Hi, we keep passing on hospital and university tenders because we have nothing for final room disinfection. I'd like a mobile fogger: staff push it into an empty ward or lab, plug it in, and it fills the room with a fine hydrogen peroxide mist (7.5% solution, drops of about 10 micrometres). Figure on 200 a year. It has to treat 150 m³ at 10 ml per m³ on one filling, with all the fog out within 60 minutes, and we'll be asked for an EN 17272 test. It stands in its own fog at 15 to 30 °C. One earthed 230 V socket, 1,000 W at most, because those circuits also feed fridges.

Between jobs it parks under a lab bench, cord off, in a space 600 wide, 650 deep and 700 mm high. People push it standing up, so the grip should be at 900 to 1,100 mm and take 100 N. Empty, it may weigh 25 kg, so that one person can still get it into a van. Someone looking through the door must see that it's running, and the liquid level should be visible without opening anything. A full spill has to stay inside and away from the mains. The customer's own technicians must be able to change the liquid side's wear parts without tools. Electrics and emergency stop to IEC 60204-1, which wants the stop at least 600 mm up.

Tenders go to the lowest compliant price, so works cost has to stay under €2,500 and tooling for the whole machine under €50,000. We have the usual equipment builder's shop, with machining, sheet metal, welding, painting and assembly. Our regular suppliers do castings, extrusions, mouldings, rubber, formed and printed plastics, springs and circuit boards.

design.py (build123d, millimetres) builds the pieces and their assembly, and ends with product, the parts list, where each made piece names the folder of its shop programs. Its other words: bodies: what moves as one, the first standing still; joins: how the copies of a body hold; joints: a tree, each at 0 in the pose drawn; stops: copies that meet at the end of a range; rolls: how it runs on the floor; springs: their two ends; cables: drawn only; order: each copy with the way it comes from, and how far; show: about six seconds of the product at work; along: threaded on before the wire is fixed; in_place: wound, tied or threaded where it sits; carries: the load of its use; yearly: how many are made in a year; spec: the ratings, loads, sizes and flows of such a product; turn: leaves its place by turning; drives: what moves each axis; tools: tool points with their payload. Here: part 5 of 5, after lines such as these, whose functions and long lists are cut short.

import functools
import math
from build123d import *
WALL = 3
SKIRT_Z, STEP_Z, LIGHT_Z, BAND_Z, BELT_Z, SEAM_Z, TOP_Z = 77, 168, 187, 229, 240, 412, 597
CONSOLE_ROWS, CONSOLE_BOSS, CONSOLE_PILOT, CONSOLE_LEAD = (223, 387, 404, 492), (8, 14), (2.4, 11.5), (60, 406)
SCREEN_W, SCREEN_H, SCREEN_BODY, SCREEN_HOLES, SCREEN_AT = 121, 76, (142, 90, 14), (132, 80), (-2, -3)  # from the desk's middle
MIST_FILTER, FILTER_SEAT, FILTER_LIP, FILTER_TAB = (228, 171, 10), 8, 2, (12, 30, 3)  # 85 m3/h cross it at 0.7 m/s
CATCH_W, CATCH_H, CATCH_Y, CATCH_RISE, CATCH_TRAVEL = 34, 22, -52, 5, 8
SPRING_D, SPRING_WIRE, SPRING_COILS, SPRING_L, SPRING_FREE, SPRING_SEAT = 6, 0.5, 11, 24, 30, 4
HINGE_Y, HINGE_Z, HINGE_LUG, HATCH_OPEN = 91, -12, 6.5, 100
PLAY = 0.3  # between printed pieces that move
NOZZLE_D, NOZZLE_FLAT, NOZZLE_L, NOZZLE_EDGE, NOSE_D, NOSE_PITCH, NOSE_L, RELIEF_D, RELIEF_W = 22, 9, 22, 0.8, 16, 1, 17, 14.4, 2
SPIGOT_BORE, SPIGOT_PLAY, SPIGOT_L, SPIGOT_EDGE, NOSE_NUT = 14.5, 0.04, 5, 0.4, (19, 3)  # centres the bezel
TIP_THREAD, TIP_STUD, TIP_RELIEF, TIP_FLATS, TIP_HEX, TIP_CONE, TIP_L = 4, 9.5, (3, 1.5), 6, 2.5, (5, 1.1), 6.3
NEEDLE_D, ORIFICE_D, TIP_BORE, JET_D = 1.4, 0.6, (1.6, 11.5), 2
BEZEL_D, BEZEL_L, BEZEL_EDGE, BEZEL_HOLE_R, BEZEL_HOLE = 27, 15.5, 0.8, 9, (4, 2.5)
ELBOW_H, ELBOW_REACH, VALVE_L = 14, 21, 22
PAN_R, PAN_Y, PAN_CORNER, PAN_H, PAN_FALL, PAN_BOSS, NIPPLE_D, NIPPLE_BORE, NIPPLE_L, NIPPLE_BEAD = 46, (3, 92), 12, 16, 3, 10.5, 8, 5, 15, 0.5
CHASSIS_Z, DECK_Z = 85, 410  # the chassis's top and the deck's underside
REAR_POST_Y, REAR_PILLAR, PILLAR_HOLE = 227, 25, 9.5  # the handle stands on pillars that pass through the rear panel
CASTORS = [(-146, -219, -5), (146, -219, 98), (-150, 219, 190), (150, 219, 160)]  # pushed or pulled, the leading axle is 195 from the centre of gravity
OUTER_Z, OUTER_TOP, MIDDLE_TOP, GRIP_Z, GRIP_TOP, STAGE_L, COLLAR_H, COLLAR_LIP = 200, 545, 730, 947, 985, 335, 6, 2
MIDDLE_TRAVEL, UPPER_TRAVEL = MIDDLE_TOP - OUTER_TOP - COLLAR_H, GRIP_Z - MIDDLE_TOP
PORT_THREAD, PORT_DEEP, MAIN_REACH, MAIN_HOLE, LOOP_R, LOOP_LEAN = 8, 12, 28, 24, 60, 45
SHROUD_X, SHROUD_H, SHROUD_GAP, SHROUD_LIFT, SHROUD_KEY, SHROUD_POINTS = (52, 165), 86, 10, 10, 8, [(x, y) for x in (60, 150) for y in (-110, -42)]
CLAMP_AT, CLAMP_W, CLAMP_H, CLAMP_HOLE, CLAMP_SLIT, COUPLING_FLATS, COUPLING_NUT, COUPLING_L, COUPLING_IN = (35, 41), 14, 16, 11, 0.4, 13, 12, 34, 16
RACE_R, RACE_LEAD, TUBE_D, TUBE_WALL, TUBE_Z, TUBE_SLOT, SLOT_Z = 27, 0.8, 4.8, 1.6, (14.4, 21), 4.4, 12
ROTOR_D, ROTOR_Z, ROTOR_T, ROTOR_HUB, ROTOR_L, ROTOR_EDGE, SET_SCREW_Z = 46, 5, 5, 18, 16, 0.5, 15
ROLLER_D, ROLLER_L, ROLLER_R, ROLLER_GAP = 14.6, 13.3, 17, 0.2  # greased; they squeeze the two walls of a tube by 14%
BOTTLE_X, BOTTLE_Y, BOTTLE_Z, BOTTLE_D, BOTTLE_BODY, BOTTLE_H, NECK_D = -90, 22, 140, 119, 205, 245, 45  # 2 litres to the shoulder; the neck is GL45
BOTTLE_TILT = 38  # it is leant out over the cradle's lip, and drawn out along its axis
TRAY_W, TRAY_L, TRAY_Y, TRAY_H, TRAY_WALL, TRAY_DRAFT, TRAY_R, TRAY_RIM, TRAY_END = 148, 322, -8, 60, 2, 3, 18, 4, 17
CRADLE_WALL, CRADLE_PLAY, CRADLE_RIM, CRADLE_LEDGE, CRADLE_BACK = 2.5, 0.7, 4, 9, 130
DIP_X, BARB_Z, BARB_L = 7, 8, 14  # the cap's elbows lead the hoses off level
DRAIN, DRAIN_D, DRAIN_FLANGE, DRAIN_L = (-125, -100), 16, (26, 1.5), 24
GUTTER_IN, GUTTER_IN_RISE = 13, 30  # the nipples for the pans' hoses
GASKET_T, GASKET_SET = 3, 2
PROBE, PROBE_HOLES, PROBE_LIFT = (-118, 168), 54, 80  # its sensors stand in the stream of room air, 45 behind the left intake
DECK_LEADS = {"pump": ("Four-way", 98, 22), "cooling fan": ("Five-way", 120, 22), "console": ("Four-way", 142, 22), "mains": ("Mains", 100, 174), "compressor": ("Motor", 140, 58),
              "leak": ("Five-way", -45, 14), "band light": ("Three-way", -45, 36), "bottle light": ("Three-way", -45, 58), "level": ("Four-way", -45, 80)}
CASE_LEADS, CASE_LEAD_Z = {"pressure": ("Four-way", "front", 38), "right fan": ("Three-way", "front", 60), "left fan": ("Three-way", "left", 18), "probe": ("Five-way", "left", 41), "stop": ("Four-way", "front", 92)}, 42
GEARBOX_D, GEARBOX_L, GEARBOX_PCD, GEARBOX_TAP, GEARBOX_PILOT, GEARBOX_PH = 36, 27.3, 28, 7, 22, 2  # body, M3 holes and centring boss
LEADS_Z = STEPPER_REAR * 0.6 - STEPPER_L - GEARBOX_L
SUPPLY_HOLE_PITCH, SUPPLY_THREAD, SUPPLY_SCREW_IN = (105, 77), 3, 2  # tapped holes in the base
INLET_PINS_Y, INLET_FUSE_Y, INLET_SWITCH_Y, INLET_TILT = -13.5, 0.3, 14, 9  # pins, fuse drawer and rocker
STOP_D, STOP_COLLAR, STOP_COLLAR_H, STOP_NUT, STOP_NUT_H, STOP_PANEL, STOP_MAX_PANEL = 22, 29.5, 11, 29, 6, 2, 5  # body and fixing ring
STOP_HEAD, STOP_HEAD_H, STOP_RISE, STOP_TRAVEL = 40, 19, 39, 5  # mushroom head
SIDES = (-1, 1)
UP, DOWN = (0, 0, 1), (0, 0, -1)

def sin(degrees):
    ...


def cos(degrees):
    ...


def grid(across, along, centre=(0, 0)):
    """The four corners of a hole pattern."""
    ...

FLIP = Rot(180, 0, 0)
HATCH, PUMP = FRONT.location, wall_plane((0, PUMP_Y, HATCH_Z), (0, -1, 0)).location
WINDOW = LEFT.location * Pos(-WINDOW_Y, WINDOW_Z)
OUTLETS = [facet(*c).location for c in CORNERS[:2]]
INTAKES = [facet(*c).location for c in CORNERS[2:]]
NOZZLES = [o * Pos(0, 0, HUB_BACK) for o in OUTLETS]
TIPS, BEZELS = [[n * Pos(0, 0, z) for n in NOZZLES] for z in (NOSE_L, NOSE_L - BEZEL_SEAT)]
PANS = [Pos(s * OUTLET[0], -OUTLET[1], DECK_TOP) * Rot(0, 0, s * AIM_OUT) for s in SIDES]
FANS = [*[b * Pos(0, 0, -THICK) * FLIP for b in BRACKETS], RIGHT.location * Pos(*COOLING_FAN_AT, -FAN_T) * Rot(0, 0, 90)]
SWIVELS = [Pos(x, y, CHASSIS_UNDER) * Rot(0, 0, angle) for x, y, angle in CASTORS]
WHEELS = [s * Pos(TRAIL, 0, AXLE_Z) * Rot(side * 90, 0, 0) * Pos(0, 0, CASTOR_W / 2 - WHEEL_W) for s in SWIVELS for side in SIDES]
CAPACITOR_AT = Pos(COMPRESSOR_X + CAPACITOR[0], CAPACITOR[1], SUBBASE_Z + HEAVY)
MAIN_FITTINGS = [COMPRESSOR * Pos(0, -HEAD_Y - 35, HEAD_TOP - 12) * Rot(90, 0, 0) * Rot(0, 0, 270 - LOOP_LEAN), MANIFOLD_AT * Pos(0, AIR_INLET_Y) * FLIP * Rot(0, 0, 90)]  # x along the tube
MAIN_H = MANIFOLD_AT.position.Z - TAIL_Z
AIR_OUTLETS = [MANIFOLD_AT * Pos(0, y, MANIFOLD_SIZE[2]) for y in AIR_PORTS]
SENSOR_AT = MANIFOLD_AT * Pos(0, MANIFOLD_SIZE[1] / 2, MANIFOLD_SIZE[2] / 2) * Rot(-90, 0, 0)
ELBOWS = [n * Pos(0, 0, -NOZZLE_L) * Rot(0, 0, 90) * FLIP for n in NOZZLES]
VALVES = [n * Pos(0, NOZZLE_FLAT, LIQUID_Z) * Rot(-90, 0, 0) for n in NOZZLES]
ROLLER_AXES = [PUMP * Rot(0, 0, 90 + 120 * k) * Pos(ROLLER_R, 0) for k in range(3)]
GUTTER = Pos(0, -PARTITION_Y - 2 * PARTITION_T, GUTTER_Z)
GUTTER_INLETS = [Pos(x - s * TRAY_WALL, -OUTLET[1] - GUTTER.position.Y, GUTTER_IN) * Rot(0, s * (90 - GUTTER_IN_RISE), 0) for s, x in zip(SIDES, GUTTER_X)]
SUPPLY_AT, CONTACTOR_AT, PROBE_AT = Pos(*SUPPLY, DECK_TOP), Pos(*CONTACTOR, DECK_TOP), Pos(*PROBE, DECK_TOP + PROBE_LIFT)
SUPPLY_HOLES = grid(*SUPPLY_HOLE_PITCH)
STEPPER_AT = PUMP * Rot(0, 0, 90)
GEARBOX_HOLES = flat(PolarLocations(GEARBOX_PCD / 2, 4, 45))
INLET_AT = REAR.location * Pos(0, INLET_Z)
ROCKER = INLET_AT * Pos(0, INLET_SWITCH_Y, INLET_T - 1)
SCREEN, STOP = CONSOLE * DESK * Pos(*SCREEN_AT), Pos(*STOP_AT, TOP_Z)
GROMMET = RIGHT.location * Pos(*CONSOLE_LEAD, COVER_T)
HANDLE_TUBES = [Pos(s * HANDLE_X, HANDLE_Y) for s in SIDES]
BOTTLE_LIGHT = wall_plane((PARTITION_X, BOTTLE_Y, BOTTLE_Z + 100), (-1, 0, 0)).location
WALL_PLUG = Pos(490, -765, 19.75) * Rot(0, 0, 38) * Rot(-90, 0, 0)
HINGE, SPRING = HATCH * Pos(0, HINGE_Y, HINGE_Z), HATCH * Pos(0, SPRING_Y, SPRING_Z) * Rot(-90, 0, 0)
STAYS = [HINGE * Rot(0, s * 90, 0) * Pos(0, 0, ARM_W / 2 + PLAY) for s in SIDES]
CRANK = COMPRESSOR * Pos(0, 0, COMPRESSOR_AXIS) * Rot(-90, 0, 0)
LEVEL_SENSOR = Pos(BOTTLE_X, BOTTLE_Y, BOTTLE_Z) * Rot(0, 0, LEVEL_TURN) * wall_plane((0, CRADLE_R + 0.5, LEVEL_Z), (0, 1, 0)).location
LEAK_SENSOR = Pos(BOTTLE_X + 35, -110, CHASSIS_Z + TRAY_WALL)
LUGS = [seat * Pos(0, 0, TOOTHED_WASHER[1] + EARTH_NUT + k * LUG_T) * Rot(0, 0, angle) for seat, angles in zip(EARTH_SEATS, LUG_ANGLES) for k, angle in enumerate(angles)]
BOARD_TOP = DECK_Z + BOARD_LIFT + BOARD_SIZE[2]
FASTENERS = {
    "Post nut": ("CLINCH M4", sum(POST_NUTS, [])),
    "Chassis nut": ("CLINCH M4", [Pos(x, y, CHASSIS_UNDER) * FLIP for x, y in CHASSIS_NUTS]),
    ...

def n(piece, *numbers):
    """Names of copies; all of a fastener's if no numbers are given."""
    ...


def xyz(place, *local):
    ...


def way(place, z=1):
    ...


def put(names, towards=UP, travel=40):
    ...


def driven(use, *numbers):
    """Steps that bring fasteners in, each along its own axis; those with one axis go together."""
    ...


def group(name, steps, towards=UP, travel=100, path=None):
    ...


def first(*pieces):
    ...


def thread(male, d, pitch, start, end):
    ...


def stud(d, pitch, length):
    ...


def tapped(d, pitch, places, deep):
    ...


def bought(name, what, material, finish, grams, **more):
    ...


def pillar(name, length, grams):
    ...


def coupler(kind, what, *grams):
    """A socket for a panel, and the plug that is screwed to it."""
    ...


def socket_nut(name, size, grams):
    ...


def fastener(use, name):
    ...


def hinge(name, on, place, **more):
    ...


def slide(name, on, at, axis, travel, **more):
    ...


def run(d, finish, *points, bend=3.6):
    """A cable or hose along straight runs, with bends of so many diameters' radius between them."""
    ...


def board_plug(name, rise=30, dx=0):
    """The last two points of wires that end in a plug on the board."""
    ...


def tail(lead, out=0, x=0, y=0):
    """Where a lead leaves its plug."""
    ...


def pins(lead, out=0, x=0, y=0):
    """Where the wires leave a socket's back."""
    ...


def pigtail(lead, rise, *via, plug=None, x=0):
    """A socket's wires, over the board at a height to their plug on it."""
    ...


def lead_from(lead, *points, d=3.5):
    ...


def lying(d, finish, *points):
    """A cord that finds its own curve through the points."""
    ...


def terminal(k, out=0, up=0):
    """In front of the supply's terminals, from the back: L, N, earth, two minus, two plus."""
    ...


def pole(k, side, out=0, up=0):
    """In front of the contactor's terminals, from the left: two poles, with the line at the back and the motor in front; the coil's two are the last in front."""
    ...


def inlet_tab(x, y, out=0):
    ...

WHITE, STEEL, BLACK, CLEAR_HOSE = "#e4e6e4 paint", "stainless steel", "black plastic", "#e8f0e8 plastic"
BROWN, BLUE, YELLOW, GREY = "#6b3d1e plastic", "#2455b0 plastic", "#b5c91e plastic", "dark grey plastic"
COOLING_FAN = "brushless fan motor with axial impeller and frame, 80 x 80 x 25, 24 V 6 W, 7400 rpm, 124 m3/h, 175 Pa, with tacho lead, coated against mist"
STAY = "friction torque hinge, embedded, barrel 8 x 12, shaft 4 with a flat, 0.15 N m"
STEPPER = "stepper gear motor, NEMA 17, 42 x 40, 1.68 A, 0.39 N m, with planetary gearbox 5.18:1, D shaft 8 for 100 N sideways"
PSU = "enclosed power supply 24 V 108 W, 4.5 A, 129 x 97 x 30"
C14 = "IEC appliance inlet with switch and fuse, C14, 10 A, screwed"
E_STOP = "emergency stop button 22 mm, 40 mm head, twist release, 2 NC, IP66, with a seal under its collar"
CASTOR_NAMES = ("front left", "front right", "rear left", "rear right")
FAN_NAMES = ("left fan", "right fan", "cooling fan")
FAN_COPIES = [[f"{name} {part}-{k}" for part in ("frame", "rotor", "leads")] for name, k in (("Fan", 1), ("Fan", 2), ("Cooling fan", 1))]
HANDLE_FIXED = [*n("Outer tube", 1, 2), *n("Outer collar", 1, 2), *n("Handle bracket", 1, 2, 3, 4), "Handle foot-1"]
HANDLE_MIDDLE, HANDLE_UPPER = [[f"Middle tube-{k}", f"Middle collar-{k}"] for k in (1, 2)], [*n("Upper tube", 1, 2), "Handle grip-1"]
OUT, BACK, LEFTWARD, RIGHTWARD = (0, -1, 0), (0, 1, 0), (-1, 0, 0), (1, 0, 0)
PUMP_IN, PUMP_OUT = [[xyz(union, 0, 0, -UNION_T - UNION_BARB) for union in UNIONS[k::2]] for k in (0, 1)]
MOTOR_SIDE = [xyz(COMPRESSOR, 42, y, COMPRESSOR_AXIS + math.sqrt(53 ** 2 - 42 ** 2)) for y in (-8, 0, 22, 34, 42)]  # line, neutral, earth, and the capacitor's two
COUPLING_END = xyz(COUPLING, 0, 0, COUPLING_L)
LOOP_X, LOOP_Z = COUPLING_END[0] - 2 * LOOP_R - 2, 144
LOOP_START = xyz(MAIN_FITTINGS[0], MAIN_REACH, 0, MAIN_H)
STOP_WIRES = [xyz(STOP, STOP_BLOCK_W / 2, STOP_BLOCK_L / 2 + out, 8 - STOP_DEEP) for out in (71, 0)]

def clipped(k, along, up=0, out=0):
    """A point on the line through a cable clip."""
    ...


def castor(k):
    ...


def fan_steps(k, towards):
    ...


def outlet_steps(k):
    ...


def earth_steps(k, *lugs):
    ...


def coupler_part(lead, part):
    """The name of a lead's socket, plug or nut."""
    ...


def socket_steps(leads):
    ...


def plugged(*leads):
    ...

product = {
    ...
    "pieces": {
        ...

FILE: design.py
        **bought("Cooling fan frame", COOLING_FAN, "pbt, glass-filled", BLACK, 62), **bought("Cooling fan rotor", COOLING_FAN, "pbt, glass-filled, on a steel ring magnet", GREY, 45),
        **bought("Cooling fan leads", COOLING_FAN, "copper wire in pvc", "red and black plastic", 0.18), **bought("Fan guard", "wire finger guard for 80 mm fans", "stainless steel 304", STEEL, 16),
        **bought("Stay barrel", STAY, "zinc", "nickel", 3), **bought("Stay shaft", STAY, "stainless steel 420", "ground steel", 2),
        **bought("Nozzle nut", "thin hexagon nut M16 x 1, 19 across flats", "stainless steel 316", STEEL, 2.7, threads=tapped(NOSE_D, NOSE_PITCH, [FLIP], NOSE_NUT[1])),
        **bought("Bottle strap", "hook-and-loop strap 20 mm", "nylon fabric", "#12b552 plastic", 8),
        **bought("Drain", "tank drain M16 x 1.5 with FKM washer", "PP", "white plastic", 4, threads=stud(DRAIN_D, 1.5, DRAIN_L)),
        **bought("Drain nut", "lock nut M16 x 1.5", "PP", "white plastic", 1, threads=tapped(DRAIN_D, 1.5, [FLIP], 5)),
        **bought("Drain cap", "knurled cap M16 x 1.5 with FKM seal", "PP", "white plastic", 2.5, threads=tapped(DRAIN_D, 1.5, [FLIP], 10)),
        **bought("Stepper gearbox", STEPPER, "steel", "nickel", 190, threads=tapped(3, 0.5, [Pos(x, y) for x, y in GEARBOX_HOLES], GEARBOX_TAP)), **bought("Stepper caps", STEPPER, "die-cast aluminium", "aluminium", 53),
        **bought("Stepper stator", STEPPER, "laminated steel", "black paint", 240), **bought("Stepper shaft", STEPPER, "stainless steel 420", "ground steel", 13), **bought("Stepper leads", STEPPER, "copper wire in pvc", "red plastic", 0.23),
        **bought("Pump tube", "peristaltic pump tube 1.6 x 1.6, platinum-cured silicone", "silicone", CLEAR_HOSE, 3, tube=TUBE_D),
        **bought("Hose union", "barbed reducing union, 1.6 to 2.5 mm bore", "PP", "white plastic", 0.1), **bought("Cable clip", "self-adhesive cable clip, 11 mm", "PA6", "white plastic", 1.2),
        **bought("Bottle", "bottle 2 litres, 119 x 245, GL45 neck, translucent", "HDPE", "#12b552 plastic", 105, threads=[thread(True, NECK_D, 4, (0, 0, BOTTLE_H), (0, 0, BOTTLE_H - 18))]),
        **bought("Bottle cap", "vented GL45 cap with two barbed elbows for 2.5 mm bore, PTFE dip tubes and strainer", "PP", "#12b552 plastic", 35, threads=tapped(NECK_D, 4, [Pos(0, 0, -20) * FLIP], 20)),
        **bought("Level sensor", "capacitive level sensor 24 V, NPN, stick-on", "ABS", BLACK, 12), **bought("Leak sensor", "leak sensor 24 V, NPN, stick-on", "ABS", "white plastic", 8),
        **bought("Room probe", "peroxide, humidity and temperature probe, I2C, 3.3 V", "ABS", "light grey plastic", 45),
        **bought("Band light", "LED strip, green, 24 V 4 W, sealed, self-adhesive", "flexible board", "#19f58c plastic", 12), **bought("Bottle light", "LED strip, green, 24 V 2 W, sealed, self-adhesive", "flexible board", "#19f58c plastic", 6),
        **bought("Supply", PSU, "aluminium", "aluminium", 340, threads=tapped(3, 0.5, [Pos(x, y) * FLIP for x, y in SUPPLY_HOLES], SUPPLY_SCREW_IN)), **bought("Supply cover", PSU, "pc", "clear", 2),
        **bought("Vent membrane", "acoustic vent, self-adhesive, 18 mm, IP67", "porous PTFE fabric", "white plastic", 0.1),
        **bought("Toothed washer", "toothed lock washer DIN 6797 A 4.3", "stainless steel 304", STEEL, 0.15), **bought("Spring washer", "spring lock washer DIN 127 B 4", "stainless steel 304", STEEL, 0.2),
        **coupler("Three-way", "3 ways, 3 A", 6, 6), **coupler("Four-way", "4 ways, 3 A", 6, 6), **coupler("Five-way", "5 ways, 3 A", 6, 6),
        **coupler("Mains", "S-coded, 2 ways and leading earth, 630 V 12 A", 21, 23), **coupler("Motor", "S-coded, 3 ways and leading earth, 630 V 12 A", 21, 23),
        **socket_nut("Socket nut", 8, 1), **socket_nut("Mains socket nut", 12, 2.8),
        **bought("Contactor", "mini contactor 9 A AC-3, 230 V, coil 24 V DC 3 W, finger-safe terminals", "PA6-GF30 V0", "grey plastic", 180),
        **bought("Touch panel", "serial touch panel 5 inch, 24 V 3 W, TTL, rear mounted", "glass and steel", "#14181c plastic", 190, threads=tapped(3, 0.5, [Pos(x, y) for x, y in grid(*SCREEN_HOLES)], 8)),
        **bought("Inlet", C14, "PA6", BLACK, 28), **bought("Mains rocker", C14, "PC", "red plastic", 1.5),
        **bought("Cord connector", "C13 connector of the mains cord, 3 x 1 mm2", "PVC", BLACK, 30), **bought("Wall plug", "earthed CEE 7/7 plug of the mains cord, 10 A", "PVC", BLACK, 55),
        **bought("Stop body", E_STOP, "PA6", "yellow plastic", 14, threads=[thread(True, 22, 1.5, (0, 0, -13), (0, 0, -0.5))]), **bought("Stop head", E_STOP, "PA6", "red plastic", 14),
        **bought("Stop nut", E_STOP, "PA6", "grey plastic", 4, threads=tapped(22, 1.5, [Pos(0, 0, -STOP_PANEL)], STOP_NUT_H)), **bought("Stop contacts", E_STOP, "PA6", "grey plastic", 28),
        **bought("Grommet", "rubber grommet for an 8 mm hole, 8 x 5, 4 mm panel", "rubber", "black rubber", 0.4), **bought("Earth lug", "crimp ring terminal M4, blue", "copper", "tin", 0.8),
        **pillar("Skirt pillar", STEP_Z - WALL - CHASSIS_Z, 26), **pillar("Tray pillar", TRAY_H, 20), **pillar("Handle pillar", REAR_PILLAR, 7), **pillar("Probe pillar", PROBE_LIFT, 26), **pillar("Clamp pillar", SHROUD_LIFT, 3),
        **{use: fastener(use, name) for use, (name, _) in FASTENERS.items()},
    },
    "bodies": {
        "frame": ["Chassis-1"],
        **{f"{side} swivel": [f"Castor hood-{k}", *([f"Castor pedal-{k - 2}"] if k > 2 else [])] for k, side in enumerate(CASTOR_NAMES, 1)},
        **{f"{CASTOR_NAMES[k // 2]} wheel {k % 2 + 1}": [f"Castor wheel-{k + 1}", f"Castor tread-{k + 1}"] for k in range(8)},
        "handle left": HANDLE_MIDDLE[0], "handle right": HANDLE_MIDDLE[1], "handle upper": HANDLE_UPPER,
        "hatch": ["Hatch-1", "Hinge arm-1", "Catch spring-1", *n("Stay shaft", 1, 2), *n("Arm screw")], "catch": ["Catch-1", "Catch bolt-1", *n("Catch screw")],
        "window cover": ["Window cover-1", "Window frame-1", "Pane-1", "Cover rail-1", "Sill-1", *n("Pane screw"), *n("Cover magnet")],
        "pump": ["Stepper shaft-1", "Pump rotor-1", *n("Roller pin"), *n("Rotor set screw")], **{f"roller {k}": n("Roller", k) for k in (1, 2, 3)},
        "compressor": ["Compressor rotor-1"], **{name: [copies[1]] for name, copies in zip(FAN_NAMES, FAN_COPIES)},
        "stop button": ["Stop head-1"], "mains switch": ["Mains rocker-1"],
    },
    # Of the presses, nuts, studs and standoffs are clinched, inserts heat-set, the connector plugged, the unions barbed and the handle's parts riveted by its maker
    # A grommet is squeezed through its hole and springs out behind it, and lights, sensors, clip and membrane stick by their own tape
    "joins": [
        *[[f"Post nut-{8 * k + j + 1}", f"Post-{k + 1}", "press"] for k in range(6) for j in range(8)],
        *[[name, "Chassis-1", "press"] for name in n("Chassis nut") + n("Earth stud", 1, 2)], *[[name, "Deck-1", "press"] for name in n("Deck nut") + n("Board standoff") + n("Earth stud", 3)],
        *[[name, host, "press"] for name, host in zip(n("Bracket nut"), n("Nozzle bracket", 1, 1, 1, 2, 2, 2) + n("Pump bracket", 1, 1))], *[[name, "Shroud-1", "press"] for name in n("Clamp nut")],
        *[[name, host, "press"] for name, host in zip(n("Grille insert"), n("Duct", 1, 2))],
        *[[name, "Pump rotor-1", "press"] for name in n("Roller pin")], ["Cord connector-1", "Inlet-1", "press"],
        *[[f"Stay {part}-{k}", host, "glue"] for k in (1, 2) for part, host in (("barrel", "Hatch frame-1"), ("shaft", "Hinge arm-1"))],
        *[[name, "Aftercooler-1", "clamp"] for name in n("Pipe clamp", 1, 2, 3, 4)], *[[name, "Aftercooler-1", "crimp"] for name in ("Coupling-1", "Main fitting-2")],
        *[[name, "Window cover-1", "glue"] for name in ["Window frame-1", "Cover rail-1", "Sill-1", *n("Cover magnet")]], *[[name, "Hood-1", "glue"] for name in n("Intake grille", 1, 2)],
        ["Hatch frame-1", "Front panel-1", "glue"], ["Hatch seal-1", "Hatch frame-1", "glue"], ["Diffuser-1", "Front panel-1", "glue"], ["Diffuser-2", "Rear panel-1", "glue"],
        ["Grommet-1", "Service cover-1", "snap"], ["Mist filter-1", "Louvre-1", "rests"], ["Band light-1", "Skirt-1", "glue"], ["Band light-2", "Skirt-1", "glue"], ["Vent membrane-1", "Electrics cover-1", "glue"], *[[name, "Partition-1", "glue"] for name in n("Bottle light") + n("Cable clip") + n("Pump gutter")],
        *[[f"Hose union-{k + 1}", f"Pump tube-{k // 2 + 1}", "press"] for k in range(4)],
        *[[f"{tube}-{k}", name, "press"] for k in (1, 2) for tube, name in (
            ("Outer tube", "Handle foot-1"), ("Outer tube", f"Handle bracket-{2 * k - 1}"), ("Outer tube", f"Handle bracket-{2 * k}"), ("Outer tube", f"Outer collar-{k}"),
            ("Middle tube", f"Middle collar-{k}"), ("Upper tube", "Handle grip-1"))],
        ["Cradle-1", "Drip tray-1", "glue"], ["Leak sensor-1", "Drip tray-1", "glue"], ["Level sensor-1", "Cradle-1", "glue"], ["Bottle-1", "Cradle-1", "rests"], ["Bottle strap-1", "Cradle-1", "tie"],
    ],
    # The handle's two middle tubes move as one, are locked by pins that its button draws, and stop inside the outer tubes; a pedal brakes its castor, and is drawn fast
    "joints": [
        *[hinge(f"{side} swivel", "frame", place) for side, place in zip(CASTOR_NAMES, SWIVELS)],
        *[hinge(f"{CASTOR_NAMES[k // 2]} wheel {k % 2 + 1}", f"{CASTOR_NAMES[k // 2]} swivel", place, axis=way(WHEELS[k - k % 2])) for k, place in enumerate(WHEELS)],
        *[slide(f"handle {side}", "frame", xyz(tube, 0, 0, OUTER_TOP), UP, [-MIDDLE_TRAVEL, 0], holds_by=[f"Outer collar-{k}", f"Middle tube-{k}"]) for k, side, tube in zip((1, 2), ("left", "right"), HANDLE_TUBES)],
        slide("handle upper", "handle left", xyz(HANDLE_TUBES[0], 0, 0, MIDDLE_TOP), UP, [-UPPER_TRAVEL, 0], holds_by=["Middle collar-1", "Upper tube-1"]),
        hinge("hatch", "frame", HINGE * Rot(0, -90, 0), range=[0, HATCH_OPEN], after={"catch": CATCH_TRAVEL}, holds_by=["Stay barrel-1", "Stay shaft-1"]),
        slide("catch", "hatch", xyz(HATCH, 0, CATCH_Y, 0), UP, [0, CATCH_TRAVEL]),
        slide("window cover", "frame", xyz(WINDOW), LEFTWARD, [0, 120], loose=True),
        hinge("pump", "frame", PUMP * Pos(0, 0, ROTOR_Z) * FLIP), *[hinge(f"roller {k}", "pump", place * Pos(0, 0, SET_SCREW_Z)) for k, place in enumerate(ROLLER_AXES, 1)],
        hinge("compressor", "frame", CRANK), *[hinge(name, "frame", place * Pos(0, 0, 14)) for name, place in zip(FAN_NAMES, FANS)],
        slide("stop button", "frame", xyz(STOP), way(STOP, -1), [0, STOP_TRAVEL], holds_by=["Stop body-1", "Stop head-1"]),
        hinge("mains switch", "frame", ROCKER * Rot(-90, 0, 0), range=[0, 2 * INLET_TILT], holds_by=["Inlet-1", "Mains rocker-1"]),
    ],
    "stops": [
        {"joint": "hatch", "at": HATCH_OPEN, "between": ["Hinge arm-1", "Hatch frame-1"]},
        {"joint": "catch", "at": 0, "between": ["Catch-1", "Hatch-1"]}, {"joint": "catch", "at": CATCH_TRAVEL, "between": ["Catch-1", "Hatch-1"]},
        *[{"joint": f"handle {side}", "at": -MIDDLE_TRAVEL, "between": [f"Middle collar-{k}", f"Outer collar-{k}"]} for k, side in ((1, "left"), (2, "right"))],
        {"joint": "handle upper", "at": -UPPER_TRAVEL, "between": ["Handle grip-1", "Middle collar-1"]},
    ],
    "springs": [{"copy": "Catch spring-1", "from": ["catch", xyz(SPRING)], "to": ["hatch", xyz(SPRING, 0, 0, SPRING_L)]}],
    "drives": [
        {"joint": "pump", "by": ["Stepper gearbox-1", "Stepper shaft-1"], "rated": 0.54, "peak": 1.05, "speed": 360},  # at 1 A; the tubes ask 0.28 N m and give 0.62 ml a turn: 5 to 30 ml/min at 8 to 48 rpm
        {"joint": "compressor", "by": ["Compressor stator-1", "Compressor rotor-1"], "rated": 2.7, "peak": 5, "speed": 8400},
        *[{"joint": name, "by": copies[:2], "rated": 0.004, "peak": 0.008, "speed": 18000} for name, copies in zip(FAN_NAMES[:2], FAN_COPIES)],
        {"joint": "cooling fan", "by": FAN_COPIES[2][:2], "rated": 0.005, "peak": 0.01, "speed": 44400},  # about 85 m3/h through louvre, filter, guard and vents: 450 W warm it by 16 K
    ],
    "tools": [{"on": "Cradle-1", "at": [BOTTLE_X, BOTTLE_Y, BOTTLE_Z + BOTTLE_BODY / 2], "payload_kg": 2.1}],
    "carries": [{"on": ["Cradle-1"], "newtons": 22}],
    # Rails
    #   230 V AC, 2.9 A: wall plug, cord, inlet (fuse T5 A, two-pole switch), mains plug under the deck; from there to the supply, and through two poles of the contactor and the motor plug to the compressor (560 W, 9 A at start).
    #   Inlet, capacitor and compressor lie in a bay of metal and ABS V0 with a closed floor, which draws its air through the mist filter; supply, contactor and board lie under the electrics' cover.
    #   Earth: from the inlet to the first stud on the chassis, alone. From the second stud to the compressor, and through the mains plug's leading contact to the stud on the deck and on to the supply.
    #   24 V DC, 1.7 A of the supply's 4.5 A: to the board, behind its 3 A fuse.   3.3 V, 0.4 A: the board's converter, for processor, driver logic and room probe.
    #   24 V for the drives, 0.9 A: from the board through the stop button's first opening contact; it feeds the pump's driver and all three fans.
    # Loads and inputs: each lead plugs into a sealed socket (LEADS), whose wires end in a plug on the board (SOCKETS); the electrics' cover stays shut when a part is changed
    #   pump: A4988 driver, set to 1 A a phase.   left fan, right fan: 0.1 A each, and cooling fan: 0.25 A, on low-side switches rated at 2.5 V of gate drive.   band light, bottle light: one low-side switch.
    #   contactor: low-side switch, 0.125 A.   console: 24 V and serial line for the screen.   level, leak: switched inputs.   probe: I2C.
    #   pressure: two analogue inputs, for the air's pressure and temperature.   cooling fan: its tacho on a counting input. Air over 70 C, or a slow cooling fan, drops the contactor.
    #   stop: its second opening contact feeds the contactor's coil, so that all five drives stop without software; the processor reads it, and waits for a new start.
    "cables": [
        lying(7, "black rubber", xyz(INLET_AT, 0, INLET_PINS_Y, 49), xyz(INLET_AT, 0, INLET_PINS_Y, 55), (-3, 345, 225), (-45, 348, 145), (-141, 345, 113), (-185, 346, 101), (-203, 360, 55), (-166, 412, 8), (-100, 392, 5), (150, 330, 3.5), (400, 262, 12),
              (488, 190, 25), (522, 146, 15), (561, 98, 3.5), (622, 29, 3.5), (554, -61, 3.5), (415, -89, 3.5), (298, -146, 3.5), (244, -251, 3.5), (240, -345, 3.5), (297, -455, 3.5), (351, -577, 3.5), (400, -648, 8),
              xyz(WALL_PLUG, 0, 0, 70), xyz(WALL_PLUG, 0, 0, 62)),
        # Mains
        *[run(2.5, colour, inlet_tab(7 * s, -15.5), inlet_tab(7 * s, -15.5, 11), inlet_tab(4 * s, 10.5, 11), inlet_tab(4 * s, 10.5)) for s, colour in zip(SIDES, (BLUE, BROWN))],
        *[run(2.5, colour, inlet_tab(-4 * s, 17.5), inlet_tab(-4 * s, 17.5, 18 - 2 * s), (100 + 2 * s, 200 + 2 * s, 300), tail("mains", 25, 2 * s, -1.5), tail("mains", 0, 2 * s, -1.5)) for s, colour in zip(SIDES, (BROWN, BLUE))],
        *[run(2.5, colour, pins("mains", 0, x, y), pins("mains", 26 + 4 * k, x, y), terminal(k, 18 + 3 * k, 24 + 4 * k), terminal(k, 18 + 3 * k), terminal(k)) for k, x, y, colour in ((0, -1, 3, BROWN), (1, 3, 1, BLUE))],
        *[run(2.5, colour, terminal(k), terminal(k, 28), (pole(k, 1)[0], 153 - 3 * k, pole(k, 1)[2] - 5 * k), pole(k, 1)) for k, colour in enumerate((BROWN, BLUE))],
        *[run(2.5, colour, pole(k, -1), pole(k, -1, 38 - 14 * k), pins("compressor", 16, 3 * k - 1.5, 2 - 4 * k), pins("compressor", 0, 3 * k - 1.5, 2 - 4 * k)) for k, colour in enumerate((BROWN, BLUE))],
        *[run(2.5, colour, tail("compressor", 0, 0, 1.5 - 3 * k), tail("compressor", 50 + 2 * k, 0, 1.5 - 3 * k), (148, MOTOR_SIDE[k][1], 300 - 3 * k), (148, MOTOR_SIDE[k][1], 262), MOTOR_SIDE[k]) for k, colour in enumerate((BROWN, BLUE))],
        *[run(2.5, BLACK, xyz(CAPACITOR_AT, s * 5, 0, 70), xyz(CAPACITOR_AT, s * 5, 0, 90 - 3 * s), (146 + 2 * s, 125, 240), (146 + 2 * s, end[1], 262), end) for s, end in zip(SIDES, MOTOR_SIDE[:2:-1])],
        # Earth
        run(2.5, YELLOW, inlet_tab(0, -11.5), inlet_tab(0, -11.5, 26), xyz(LUGS[0], 30, 0, 2), xyz(LUGS[0], 18.3, 0, 2)),
        run(2.5, YELLOW, xyz(LUGS[1], 18.3, 0, 2), xyz(LUGS[1], 32, 0, 2), (85, 180, 200), tail("mains", 40, 0, 2), tail("mains", 0, 0, 2)),

        run(2.5, YELLOW, xyz(LUGS[2], 18.3, 0, 2), xyz(LUGS[2], 32, 0, 2), (154, 165, 200), (154, MOTOR_SIDE[2][1], 266), MOTOR_SIDE[2]),
        run(2.5, YELLOW, pins("mains", 0, -3.5, -3), pins("mains", 18, -3.5, -3), xyz(LUGS[3], 27.4, 0, 31), xyz(LUGS[3], 27.4, 0, 2), xyz(LUGS[3], 18.3, 0, 2)),
        run(2.5, YELLOW, xyz(LUGS[4], 18.3, 0, 2), xyz(LUGS[4], 29, 0, 2), terminal(2, 38, -10), terminal(2, 22), terminal(2)),
        # Under the electrics' cover
        *[run(2.2, colour, terminal(k), terminal(k, out), terminal(k, out, 25), *board_plug("supply", 34, dx)) for k, out, dx, colour in ((6, 16, 2, "red plastic"), (4, 12, -2, BLACK))],
        *[run(1.6, colour, pole(k, -1), pole(k, -1, out), (pole(k, -1)[0], pole(k, -1, out)[1], BOARD_TOP + rise), *board_plug("contactor", rise, dx)) for k, out, rise, dx, colour in ((3, 12, 42, 6, "red plastic"), (4, 20, 45, -6, BLACK))],
        pigtail("pump", 26, (90, 40), (-5, 40)), pigtail("cooling fan", 30, (112, 50)), pigtail("console", 37, (140, 40), (70, 36), plug="screen"), pigtail("stop", 34, (120, 46), (50, 50)),
        pigtail("leak", 48, (-20, 26), (25, 26)), pigtail("band light", 34), pigtail("bottle light", 38), pigtail("level", 42),
        pigtail("pressure", 46, (60, 45)), pigtail("right fan", 51, (90, 45), (25, 45)), pigtail("left fan", 30, (-30, 70)), pigtail("probe", 34),
        # Leads on the deck
        lead_from("pressure", (50, -110, 458), (2, -110, 452), (0, -146, 440), xyz(SENSOR_AT, 0, 0, 47), xyz(SENSOR_AT, 0, 0, 30)),
        lead_from("probe", xyz(PROBE_AT, 0, -32, 12), xyz(PROBE_AT, 0, -15, 12)),
        lead_from("stop", (137, -52, 495), (137, 150, 495), (100, 150, 495), *STOP_WIRES),  # its loop lets the hood be raised before it is unplugged
        *[lead_from(name, *via, xyz(fan, 0, -68, 45), xyz(fan, 0, -68, 1.6), xyz(fan, 0, -52, 1.6)) for name, via, fan in zip(FAN_NAMES, ([(-121, -30, 459)], []), FANS)],
        # Leads under the deck; those of the cooling fan and the console hang in loops, so that the service cover can be stood aside
        lead_from("pump", (47.5, 22, 355), xyz(STEPPER_AT, 0, -47.5, LEADS_Z), xyz(STEPPER_AT, 0, -33, LEADS_Z), d=3.8),
        lead_from("cooling fan", (120, 8, 330), (172, 36, 325), (176, 36, 200), (176, 6, 200), xyz(FANS[2], 0, -68, 1), xyz(FANS[2], 0, -52, 1)),
        lead_from("console", (184, 50, 355), (184, 55, 200), (178, 95, 200), (172, 95, CONSOLE_LEAD[1]), xyz(GROMMET, 0, 0, -26), xyz(GROMMET, 0, 0, 38), (236, 28, 406),
                  xyz(SCREEN, 30, 0, -WALL - GASKET_SET - SCREEN_BODY[2] - 14), xyz(SCREEN, 30, 0, -WALL - GASKET_SET - SCREEN_BODY[2]), d=4),
        lead_from("leak", (-26, -60, 357), (-30, -90, 200), xyz(LEAK_SENSOR, 0, 0, 60), xyz(LEAK_SENSOR, 0, 0, 9)),
        lead_from("band light", (-16, 10, 357), (-16, -75, 345), (-150, -150, 300), (-165, -192, 215), (-165, -192, STEP_Z + 11.5)),
        run(2.2, GREY, (166, -185, STEP_Z + 7.5), (166, 185, STEP_Z + 7.5)),  # from the front strip to the rear one, along the skirt's upstand
        lead_from("bottle light", (-14, 50, 357), xyz(BOTTLE_LIGHT, 0, 114, 2), xyz(BOTTLE_LIGHT, 0, 100, 2)),
        run(3.5, GREY, tail("level"), tail("level", 30), xyz(LEVEL_SENSOR, 0, 50, 26), xyz(LEVEL_SENSOR, 0, 0, 26), xyz(LEVEL_SENSOR, 0, 0, 10)),
        # Air, 2.5 bar. A loop of 8 x 6 PTFE at R 60 takes the compressor's shaking; 6 x 4 PTFE at R 40 leads to the nozzles. The air stays above its dew point of 42 C, and needs no water trap
        run(8, CLEAR_HOSE, LOOP_START, xyz(MAIN_FITTINGS[0], MAIN_REACH + (LOOP_START[0] - LOOP_X) / cos(LOOP_LEAN), 0, MAIN_H), (LOOP_X, LOOP_START[1], LOOP_Z), (*COUPLING_END[:2], LOOP_Z), COUPLING_END, bend=LOOP_R / 8),
        *[run(6, CLEAR_HOSE, xyz(port, 0, 0, 19), xyz(port, 0, 0, 128), xyz(elbow, 72, 0, ELBOW_H), xyz(elbow, ELBOW_REACH, 0, ELBOW_H), bend=40 / 6) for port, elbow in zip(AIR_OUTLETS, ELBOWS)],
        # Liquid: bottle, with slack to lift it out; pump; check valves. The hoses are made fast to a nozzle before it goes into its duct
        *[run(4, CLEAR_HOSE, *[(BOTTLE_X + dx, BOTTLE_Y + y, BOTTLE_Z + BOTTLE_H + BARB_Z) for y in (BARB_L, 60)], (-145 + dx, 110 - dx, 360), (-145 + dx, 120 - dx, 290 + dx), (-100, 135 - dx, 290 + dx), clipped(0, -150, -dx, -dx / 3), clipped(0, -90, 0, -dx / 3), clipped(0, 35, 0, -dx / 3),
              (-64 + dx, -115, 350), (-64 + dx, end[1], 255), (end[0], end[1], 255), end) for dx, end in zip((-DIP_X, DIP_X), PUMP_IN)],
        *[run(4, CLEAR_HOSE, start, (*start[:2], 255), (x, y, 255), (48, y, 330), (48, y, 450), (s * 25, -185, 570), xyz(valve, 0, 0, 42), xyz(valve, 0, 0, VALVE_L))
          for s, x, y, start, valve in zip(SIDES, (62, 56), (-205, -215), PUMP_OUT, VALVES)],
        # Drains of the outlets' pans: silicone 10 x 7, falling all the way to the gutter
        *[run(10, CLEAR_HOSE, xyz(pan, 0, 0, -NIPPLE_L), xyz(GUTTER * inlet, 0, 0, abs(pan.position.X - inlet.position.X) / cos(GUTTER_IN_RISE)), xyz(GUTTER * inlet, 0, 0, NIPPLE_L)) for pan, inlet in zip(PANS, GUTTER_INLETS)],
    ],
    "order": [
        first("Chassis"), *driven("Chassis nut"), put(n("Earth stud", 1, 2), DOWN), *earth_steps(1, 1), *earth_steps(2, 2, 3),
        put(n("Skirt pillar", *range(1, 7)) + n("Tray pillar", 1, 2)), put(n("Partition")), *driven("Partition screw"), put(n("Bottle light"), way(BOTTLE_LIGHT), 10),
        *[step for k in range(6) for step in group(f"post {k + 1}", [first(f"Post-{k + 1}"), *driven("Post nut", *range(8 * k + 1, 8 * k + 9))])], *driven("Foot screw"),
        *[put(castor(k), DOWN) for k in (1, 2, 3, 4)], put(n("Castor nut")),
        *group("compressor", [first("Compressor body", "Compressor stator", "Compressor rotor"), put(n("Intake filter"), BACK), put(n("Main fitting", 1), OUT), put(n("Buffer", 5, 6, 7, 8), DOWN),
                              *group("sub-base", [first("Sub-base"), put(n("Buffer", 1, 2, 3, 4), DOWN), *driven("Buffer nut"), put(n("Capacitor")), *driven("Capacitor nut")], DOWN), *driven("Buffer screw", 5, 6, 7, 8)], UP, 340),
        *driven("Buffer screw", 1, 2, 3, 4),
        *group("tray", [first("Drip tray"), put(n("Leak sensor"), UP, 80), put(n("Cradle"), UP, 80), put(n("Level sensor"), BACK)], UP, 340), *driven("Tray screw"),
        put(n("Drain"), UP, 90), put(n("Drain nut"), DOWN), put(n("Drain cap"), DOWN),
        put(n("Skirt"), UP, 360), *driven("Skirt screw"), put(n("Band light", 1, 2)),
        put(n("Cable clip"), LEFTWARD, 10), put(n("Pump gutter"), OUT, 90), put(n("Handle pillar", *range(1, 9)), BACK),
        *group("deck", [
            first("Deck"), *driven("Deck nut"), put(n("Board standoff") + n("Earth stud", 3), DOWN), *earth_steps(3, 4, 5), *socket_steps(DECK_LEADS),
            put(n("Supply") + n("Supply cover")), *driven("Supply screw"), put(n("Contactor")), put(n("Probe pillar", 1, 2)), put(n("Room probe")), *driven("Unit screw"), put(n("Control board")), *driven("Board screw"),
            put(n("Cover gasket"), UP, 70), *group("electrics cover", [first("Electrics cover"), put(n("Vent membrane"), DOWN, 70), *socket_steps(CASE_LEADS)], UP, 70), *driven("Electrics screw"), put(n("Manifold gasket")),
            *group("manifold", [first("Manifold"), put(n("Pressure sensor"), OUT), put(n("Air fitting", 1)), put(n("Relief valve")), put(n("Air fitting", 2))]), *driven("Manifold screw"),
            put(n("Main fitting", 2), DOWN), put(n("Clamp pillar", 1, 2, 3, 4), DOWN), put(n("Outlet pan", 1, 2)),
            *group("left outlet", outlet_steps(1)), *group("right outlet", outlet_steps(2)), *driven("Mount screw"),
            *group("aftercooler", [first("Shroud"), *driven("Clamp nut"), put(n("Pipe clamp", 3), DOWN, 90), put(n("Aftercooler"), DOWN, 90), *[put(n("Pipe clamp", k), DOWN, 90) for k in (1, 2)],
                                   {"put": n("Pipe clamp", 4), "path": [[0, 0, -5], [-30, 0, 0], [0, 0, -80]]}, *driven("Clamp screw"), put(n("Coupling"), DOWN)], path=[[0, COUPLING_IN + 2, 0], [0, 0, -100]]), *driven("Shroud screw"),
            *plugged("pressure", "right fan", "left fan", "probe")], UP, 160), *driven("Deck screw"), *plugged("compressor", "leak", "level", "band light", "bottle light"),
        *group("pump", [first("Pump housing"), put([f"Stepper {part}-1" for part in ("gearbox", "caps", "stator", "shaft", "leads")], BACK), *driven("Motor screw"),
                        *group("pump bracket", [first("Pump bracket"), *driven("Bracket nut", 7, 8)]), *driven("Pump screw"),
                        *group("rotor", [first("Pump rotor"), *driven("Roller pin"), put(n("Roller", 1, 2, 3), OUT), *driven("Rotor set screw")], OUT, 40),
                        *[step for k in (1, 2) for step in group(f"tube {k}", [first(f"Pump tube-{k}"), put(n("Hose union", 2 * k - 1, 2 * k), DOWN)], OUT, 40)],
                        put(n("Pump cover"), OUT), *driven("Pump cover screw")], OUT, 100), *driven("Bracket screw"), *plugged("pump"),
        *group("front", [
            first("Front panel"), put(n("Diffuser"), DOWN), *group("hinge", [first("Hatch frame"), put(n("Hatch seal"), OUT), put(n("Hinge arm"), BACK),
                                                                             *[put(n("Stay barrel", k) + n("Stay shaft", k), way(place), 30) for k, place in enumerate(STAYS, 1)]], BACK),
            put(n("Hatch"), OUT), *driven("Arm screw"), put(n("Catch"), OUT), *group("bolt", [first("Catch bolt"), put(n("Catch spring"))], BACK, 30), *driven("Catch screw")], OUT, 140),
        *group("rear", [first("Rear panel"), put(n("Diffuser", 2), DOWN), put(n("Inlet") + n("Mains rocker"), BACK, 50), *driven("Inlet screw"), *driven("Inlet nut")], BACK, 140),
        {"put": [coupler_part("mains", "plug")], "path": [[0, 0, -15], [0, -80, 0], [130, 0, 0]]},
        *driven("Panel screw"), *driven("Strike screw"),
        *plugged("stop"), *group("hood", [first("Hood"), *[put(n("Intake grille", k), way(place), 20) for k, place in enumerate(INTAKES, 1)],
                                          put(n("Stop body") + n("Stop head"), way(STOP)), put(n("Stop nut"), DOWN), put(n("Stop contacts"), DOWN)], UP, 220), *driven("Hood screw"),
        *[put(n("Outlet grille", k), way(place)) for k, place in enumerate(OUTLETS, 1)], *driven("Grille screw"),
        put(sum(HANDLE_MIDDLE, HANDLE_FIXED + HANDLE_UPPER), BACK), *driven("Handle screw"),
        *plugged("cooling fan", "console"), *group("service cover", [
            first("Service cover"), put(n("Grommet"), RIGHTWARD), *fan_steps(3, LEFTWARD), put(n("Fan guard"), LEFTWARD), *driven("Cooling fan screw"), *driven("Cooling fan nut"), put(n("Console gasket"), RIGHTWARD),
            *group("console", [first("Console"),
                               *group("screen", [first("Touch panel"), put(n("Screen gasket"), way(SCREEN), 10)], path=[way(SCREEN, -GASKET_SET - WALL - 0.5), [-90, 0, 0]]), *driven("Screen screw")], RIGHTWARD),
            put(n("Louvre"), RIGHTWARD), *driven("Console screw")], RIGHTWARD), *driven("Cover screw"),
        {"put": n("Mist filter"), "path": [[0, 0, FILTER_LIP + PLAY], [0, MIST_FILTER[0] + 10, 0]]},
        {"group": "bottle", "steps": [first("Bottle"), put(n("Bottle cap"), UP, BOTTLE_H + 10)]},
        {**put(["@bottle"], (round(-sin(BOTTLE_TILT), 4), 0, round(cos(BOTTLE_TILT), 4)), 220), "turn": {"at": [BOTTLE_X - BOTTLE_D / 2, BOTTLE_Y, BOTTLE_Z + CRADLE_RIM], "axis": list(OUT), "angle": BOTTLE_TILT}},
        {"put": n("Bottle strap"), "in_place": "tied"},
        *group("window cover", [first("Window cover"), *driven("Cover magnet"), put(n("Cover rail"), RIGHTWARD), put(n("Sill"), LEFTWARD), put(n("Window frame"), RIGHTWARD), put(n("Pane"), RIGHTWARD), *driven("Pane screw")], LEFTWARD),
        put(n("Cord connector"), BACK), put(n("Wall plug")),
    ],
    "rolls": {"along": list(OUT), "wheels": [[f"{CASTOR_NAMES[k // 2]} wheel {k % 2 + 1}", f"Castor tread-{k + 1}"] for k in range(8)]},
    "show": [
        {"move": {f"{side} swivel": (90 - angle + 180) % 360 - 180 for side, (_, _, angle) in zip(CASTOR_NAMES, CASTORS)}, "seconds": 0.5}, {"move": {"roll": 300}, "seconds": 1},
        {"move": {"handle upper": -UPPER_TRAVEL, "handle left": -MIDDLE_TRAVEL, "handle right": -MIDDLE_TRAVEL}, "seconds": 0.8},
        {"move": {"catch": CATCH_TRAVEL}, "seconds": 0.3}, {"move": {"hatch": HATCH_OPEN}, "seconds": 0.7},
        {"light": True, "move": {"pump": 720, "compressor": 7200, **{name: 7200 for name in FAN_NAMES}, **{f"roller {k}": round(720 * (1 + 2 * ROLLER_R / ROLLER_D)) for k in (1, 2, 3)}}, "seconds": 2.4, "steady": True},
        {"move": {"hatch": 0}, "seconds": 0.6}, {"move": {"catch": 0}, "seconds": 0.2},
    ],
    "spec": {
        "grams": 22000,
        "volts": 230, "watts": 600,
        "loads": [{"on": "Handle grip-1", "newtons": 100, "way": list(OUT)}, {"joint": "hatch", "newtons": 50}, {"joint": "pump", "newton_metres": 1.05}, {"in": "Manifold-1", "bar": 3.5}],
        "flows": [*[{"of": "air", "bar": 2.5, "in": xyz(nozzle, 0, 0, -NOZZLE_L + 1), "out": xyz(bezel, (JET_D + NEEDLE_D) / 4, 0, BEZEL_L - 0.3), "bore": round((JET_D - NEEDLE_D) / 2 - 0.05, 2)} for nozzle, bezel in zip(NOZZLES, BEZELS)],
                  *[{"of": "hydrogen peroxide solution", "bar": 0.5, "in": xyz(valve, 0, 0, -1), "out": xyz(tip, 0, 0, TIP_L - 0.5), "bore": ORIFICE_D - 0.1} for tip, valve in zip(TIPS, VALVES)],
                  *[{"of": "air", "bar": 2.5, "in": xyz(MAIN_FITTINGS[1], 0, 0, -1), "out": xyz(port, 0, 0, -1), "bore": 4} for port in AIR_OUTLETS[:2]]],
    },
}
